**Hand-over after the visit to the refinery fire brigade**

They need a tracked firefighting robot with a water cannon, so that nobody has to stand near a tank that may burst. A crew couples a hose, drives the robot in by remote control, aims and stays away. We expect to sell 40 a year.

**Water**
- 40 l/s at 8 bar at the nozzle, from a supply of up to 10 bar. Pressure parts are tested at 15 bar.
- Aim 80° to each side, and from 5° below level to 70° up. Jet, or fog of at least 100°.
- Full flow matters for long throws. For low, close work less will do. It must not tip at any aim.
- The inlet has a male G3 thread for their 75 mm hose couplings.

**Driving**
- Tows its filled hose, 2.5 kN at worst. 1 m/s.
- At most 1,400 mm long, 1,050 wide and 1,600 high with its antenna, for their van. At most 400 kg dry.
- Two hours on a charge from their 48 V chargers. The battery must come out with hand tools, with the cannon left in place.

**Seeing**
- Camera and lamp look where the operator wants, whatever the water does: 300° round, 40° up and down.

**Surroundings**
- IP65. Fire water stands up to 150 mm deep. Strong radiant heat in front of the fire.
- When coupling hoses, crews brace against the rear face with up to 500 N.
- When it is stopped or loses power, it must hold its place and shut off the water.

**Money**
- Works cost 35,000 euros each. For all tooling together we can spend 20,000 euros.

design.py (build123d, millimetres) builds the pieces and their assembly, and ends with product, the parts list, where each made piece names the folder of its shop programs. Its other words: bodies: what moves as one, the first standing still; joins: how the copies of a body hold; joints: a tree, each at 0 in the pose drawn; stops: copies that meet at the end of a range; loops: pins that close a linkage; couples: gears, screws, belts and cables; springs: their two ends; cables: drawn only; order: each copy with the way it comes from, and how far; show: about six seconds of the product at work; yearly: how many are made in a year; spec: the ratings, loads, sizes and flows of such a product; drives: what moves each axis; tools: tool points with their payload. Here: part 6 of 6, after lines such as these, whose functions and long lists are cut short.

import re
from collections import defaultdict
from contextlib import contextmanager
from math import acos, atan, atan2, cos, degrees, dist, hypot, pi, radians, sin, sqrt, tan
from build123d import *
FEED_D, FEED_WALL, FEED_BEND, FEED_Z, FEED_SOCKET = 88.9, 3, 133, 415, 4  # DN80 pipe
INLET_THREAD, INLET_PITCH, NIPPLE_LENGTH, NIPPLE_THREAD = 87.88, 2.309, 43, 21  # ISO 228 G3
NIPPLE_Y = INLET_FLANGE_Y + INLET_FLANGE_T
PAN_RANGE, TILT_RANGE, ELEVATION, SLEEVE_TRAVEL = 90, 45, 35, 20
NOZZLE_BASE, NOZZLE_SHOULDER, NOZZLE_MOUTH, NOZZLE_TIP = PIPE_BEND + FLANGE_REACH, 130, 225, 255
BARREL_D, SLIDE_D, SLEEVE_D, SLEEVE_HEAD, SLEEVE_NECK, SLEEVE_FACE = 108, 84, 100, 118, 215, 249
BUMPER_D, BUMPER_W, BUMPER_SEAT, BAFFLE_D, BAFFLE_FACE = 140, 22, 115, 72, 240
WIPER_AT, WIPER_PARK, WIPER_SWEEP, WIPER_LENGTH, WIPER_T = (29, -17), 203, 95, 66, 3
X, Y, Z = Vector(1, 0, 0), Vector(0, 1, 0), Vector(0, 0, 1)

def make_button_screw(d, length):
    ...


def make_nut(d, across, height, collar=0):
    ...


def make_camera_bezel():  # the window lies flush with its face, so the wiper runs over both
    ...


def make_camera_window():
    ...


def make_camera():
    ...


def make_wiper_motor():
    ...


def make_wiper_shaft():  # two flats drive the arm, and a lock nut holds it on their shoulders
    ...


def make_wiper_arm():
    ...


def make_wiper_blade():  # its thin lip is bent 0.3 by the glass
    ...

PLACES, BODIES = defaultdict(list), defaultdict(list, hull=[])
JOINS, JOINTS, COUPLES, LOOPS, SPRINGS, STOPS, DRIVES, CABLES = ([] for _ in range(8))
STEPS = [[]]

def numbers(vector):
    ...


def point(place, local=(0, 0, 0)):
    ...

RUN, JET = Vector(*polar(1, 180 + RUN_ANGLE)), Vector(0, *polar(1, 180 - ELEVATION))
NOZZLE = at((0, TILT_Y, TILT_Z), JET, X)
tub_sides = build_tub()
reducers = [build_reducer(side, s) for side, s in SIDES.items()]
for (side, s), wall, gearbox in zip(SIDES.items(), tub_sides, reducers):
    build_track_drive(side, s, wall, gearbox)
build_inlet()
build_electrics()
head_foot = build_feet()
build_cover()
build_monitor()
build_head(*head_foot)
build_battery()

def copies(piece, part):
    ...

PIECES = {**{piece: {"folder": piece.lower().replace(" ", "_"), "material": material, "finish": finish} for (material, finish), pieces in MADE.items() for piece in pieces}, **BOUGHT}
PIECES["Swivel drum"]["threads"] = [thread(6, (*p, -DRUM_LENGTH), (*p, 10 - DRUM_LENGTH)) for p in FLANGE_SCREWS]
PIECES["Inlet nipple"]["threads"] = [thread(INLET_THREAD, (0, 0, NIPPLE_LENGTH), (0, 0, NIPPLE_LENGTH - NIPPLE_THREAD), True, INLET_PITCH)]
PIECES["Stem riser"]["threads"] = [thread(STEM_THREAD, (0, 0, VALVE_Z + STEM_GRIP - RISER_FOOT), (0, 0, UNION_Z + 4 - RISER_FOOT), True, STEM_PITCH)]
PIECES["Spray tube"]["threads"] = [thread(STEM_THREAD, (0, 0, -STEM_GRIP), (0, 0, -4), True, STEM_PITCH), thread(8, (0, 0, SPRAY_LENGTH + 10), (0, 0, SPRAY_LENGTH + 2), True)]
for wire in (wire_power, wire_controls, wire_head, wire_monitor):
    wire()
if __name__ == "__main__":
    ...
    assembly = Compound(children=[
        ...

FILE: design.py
        *copies("Camera bezel", make_camera_bezel()),  # Camera bezel
        *copies("Camera window", make_camera_window()),  # Camera window
        *copies("Wiper motor", make_wiper_motor()),  # Wiper motor
        *copies("Wiper motor shaft", make_wiper_shaft()),  # Wiper motor shaft
        *copies("Zoom camera", make_camera()),  # Zoom camera
        *copies("Button screw M4x16", make_button_screw(4, 16)),  # Button screw M4x16
        *copies("Wiper arm", make_wiper_arm()),  # Wiper arm
        *copies("Wiper blade", make_wiper_blade()),  # Wiper blade
        *copies("Lock nut M3", make_nut(3, 5.5, 2.4, 1.6)),  # Lock nut M3
    ])

product = {
    "name": "Tracked firefighting robot",
    "yearly": 40,
    "pieces": PIECES,
    "bodies": BODIES,
    "joins": JOINS,  # every screw without a lock nut gets thread locker and every pipe thread sealant; only those in turning shafts and the nozzle are listed
    "joints": JOINTS,
    "stops": STOPS,
    "loops": LOOPS,
    "couples": COUPLES,
    "springs": SPRINGS,
    "drives": DRIVES,
    # 48 V, 60 Ah pack, 80 A rated and 150 A peak: plug, main fuse, contactor, then the two motor drivers on 25 mm2 and 16 mm2 cable.
    #   Each driver feeds its track motor by three 10 mm2 phase cables, and its encoder and spring brake by a fourth. The drivers share a CAN cable to the board.
    # 48 V, 20 A from the main fuse, in a sheathed lead: the branch fuse feeds the converter, which the key switch turns on.
    # Charging, 8 A: the 15 A socket's two-core lead runs through a 10 A fuse to the diode beside the main fuse, so the pack never feeds the socket's pins.
    #   Its minus core ends on the diode's minus terminal, from which a 4 mm2 lead goes to the pack's minus cable at the left driver.
    #   Both fuses are changed from outside, by hand.
    # 24 V, 25 A from the converter; the board and all that hangs on it draw 20 A at most. It is split in a control rail (7.5 A fuse) and a drive rail (15 A fuse, relay).
    #   Each plug's supply has a self-resetting fuse of its own, 3 A or less, and each bridge limits its own current. So the rails' fuses, which sit in holders,
    #   and the main fuse blow only when the board or a driver has failed.
    #   Stop: one contact drops the tracks' contactor, the other the drive rail's relay. All six bridges are then dead, all four brakes close, and its spring shuts the inlet valve.
    #   Monitor cable: three H-bridges (pan and tilt, 4.2 A rated and 6.5 A peak; nozzle), two encoders, four limit inputs and the sprinkler's output, split in the junction box.
    #   Head cable: three H-bridges (pan, tilt, wiper), two encoders, two home switches and the wiper's park switch, the outputs of the two brakes and of the spot lamp,
    #     and the zoom camera's supply, video and RS-485. It ends on the slip ring, whose turning leads go to the terminal block.
    #   Own plugs: rear camera (supply, its lamp's low-side output, and video; the board gives the radio the picture that the operator picks), light bars and beacon (low-side outputs), gauge and inclinometer (CAN), pressure transmitter (4 to 20 mA), inlet valve (drive rail and setpoint), and the radio (24 V, data and video),
    #     with a coaxial cable to the antenna. The RS-485 and the CAN pair each have a TVS array at their plugs.
    # Recoil: the inlet valve is shut until the controller opens it, and throttles to 4 bar at the tap, at which the robot stands at any aim. Only with the nozzle 35 degrees up or more
    #   does it open on to 8 bar at the nozzle (at the tap, 8 bar plus the loss measured at the first water test), and the nozzle is not lowered again until the pressure has fallen. On a slope the inclinometer lowers both limits, so that the weight's moment
    #   stays 1.3 times the recoil's; if the hull starts to lean, or either sensor falls silent, the nozzle goes to fog and the valve's spring shuts it.
    # The loop passes over the head at every pan and tilt angle, so the controller sets the pods no further limit.
    "cables": CABLES,
    "order": STEPS[0],
    "show": [
        {"move": {"right track": 360, "left track": 360}, "seconds": 1.5},
        {"move": {"head pan": -50, "head tilt": 30, "wiper": -WIPER_SWEEP}, "seconds": 1},
        {"light": True, "move": {"monitor pan": -45, "monitor tilt": 35, "head pan": 20, "head tilt": 0, "wiper": 0, "inlet valve": 90}, "seconds": 1.2},
        {"move": {"monitor pan": 50, "monitor tilt": 5, "nozzle sleeve": -SLEEVE_TRAVEL, "inlet valve": 35}, "seconds": 1.4},
        {"move": {"monitor pan": 0, "monitor tilt": -20, "nozzle sleeve": 0, "head pan": 0}, "seconds": 1},
        {"move": {"monitor tilt": 0, "inlet valve": 0}, "seconds": 0.4},
    ],
    "tools": [{"on": "Nozzle sleeve-1", "at": point(NOZZLE, Z * NOZZLE_TIP), "payload_kg": 1}],  # the water in the nozzle
    "spec": {
        "grams": 380000,
        "volts": 48, "ip": 65, "run_hours": 2,
        "mates": [["Inlet nipple-1", "G3"]],
        "flows": [{"of": "water", "bar": 10, "in": [0, NIPPLE_Y + NIPPLE_LENGTH, FEED_Z], "out": point(NOZZLE, (SLIDE_D / 2 - 3, 0, BAFFLE_FACE)), "open": {"inlet valve": 90}, "shut": {"inlet valve": 0}}],
        "loads": [
            {"on": "Nozzle body-1", "newtons": 1600, "way": numbers(-JET), "at": point(NOZZLE, Z * NOZZLE_MOUTH)},  # recoil of 40 l/s at 8 bar
            {"on": "Tow eye-1", "newtons": 2500, "way": [0, 1, 0]},
            {"in": "Feed pipe-1", "bar": 15},  # test pressure
        ],
    },
}
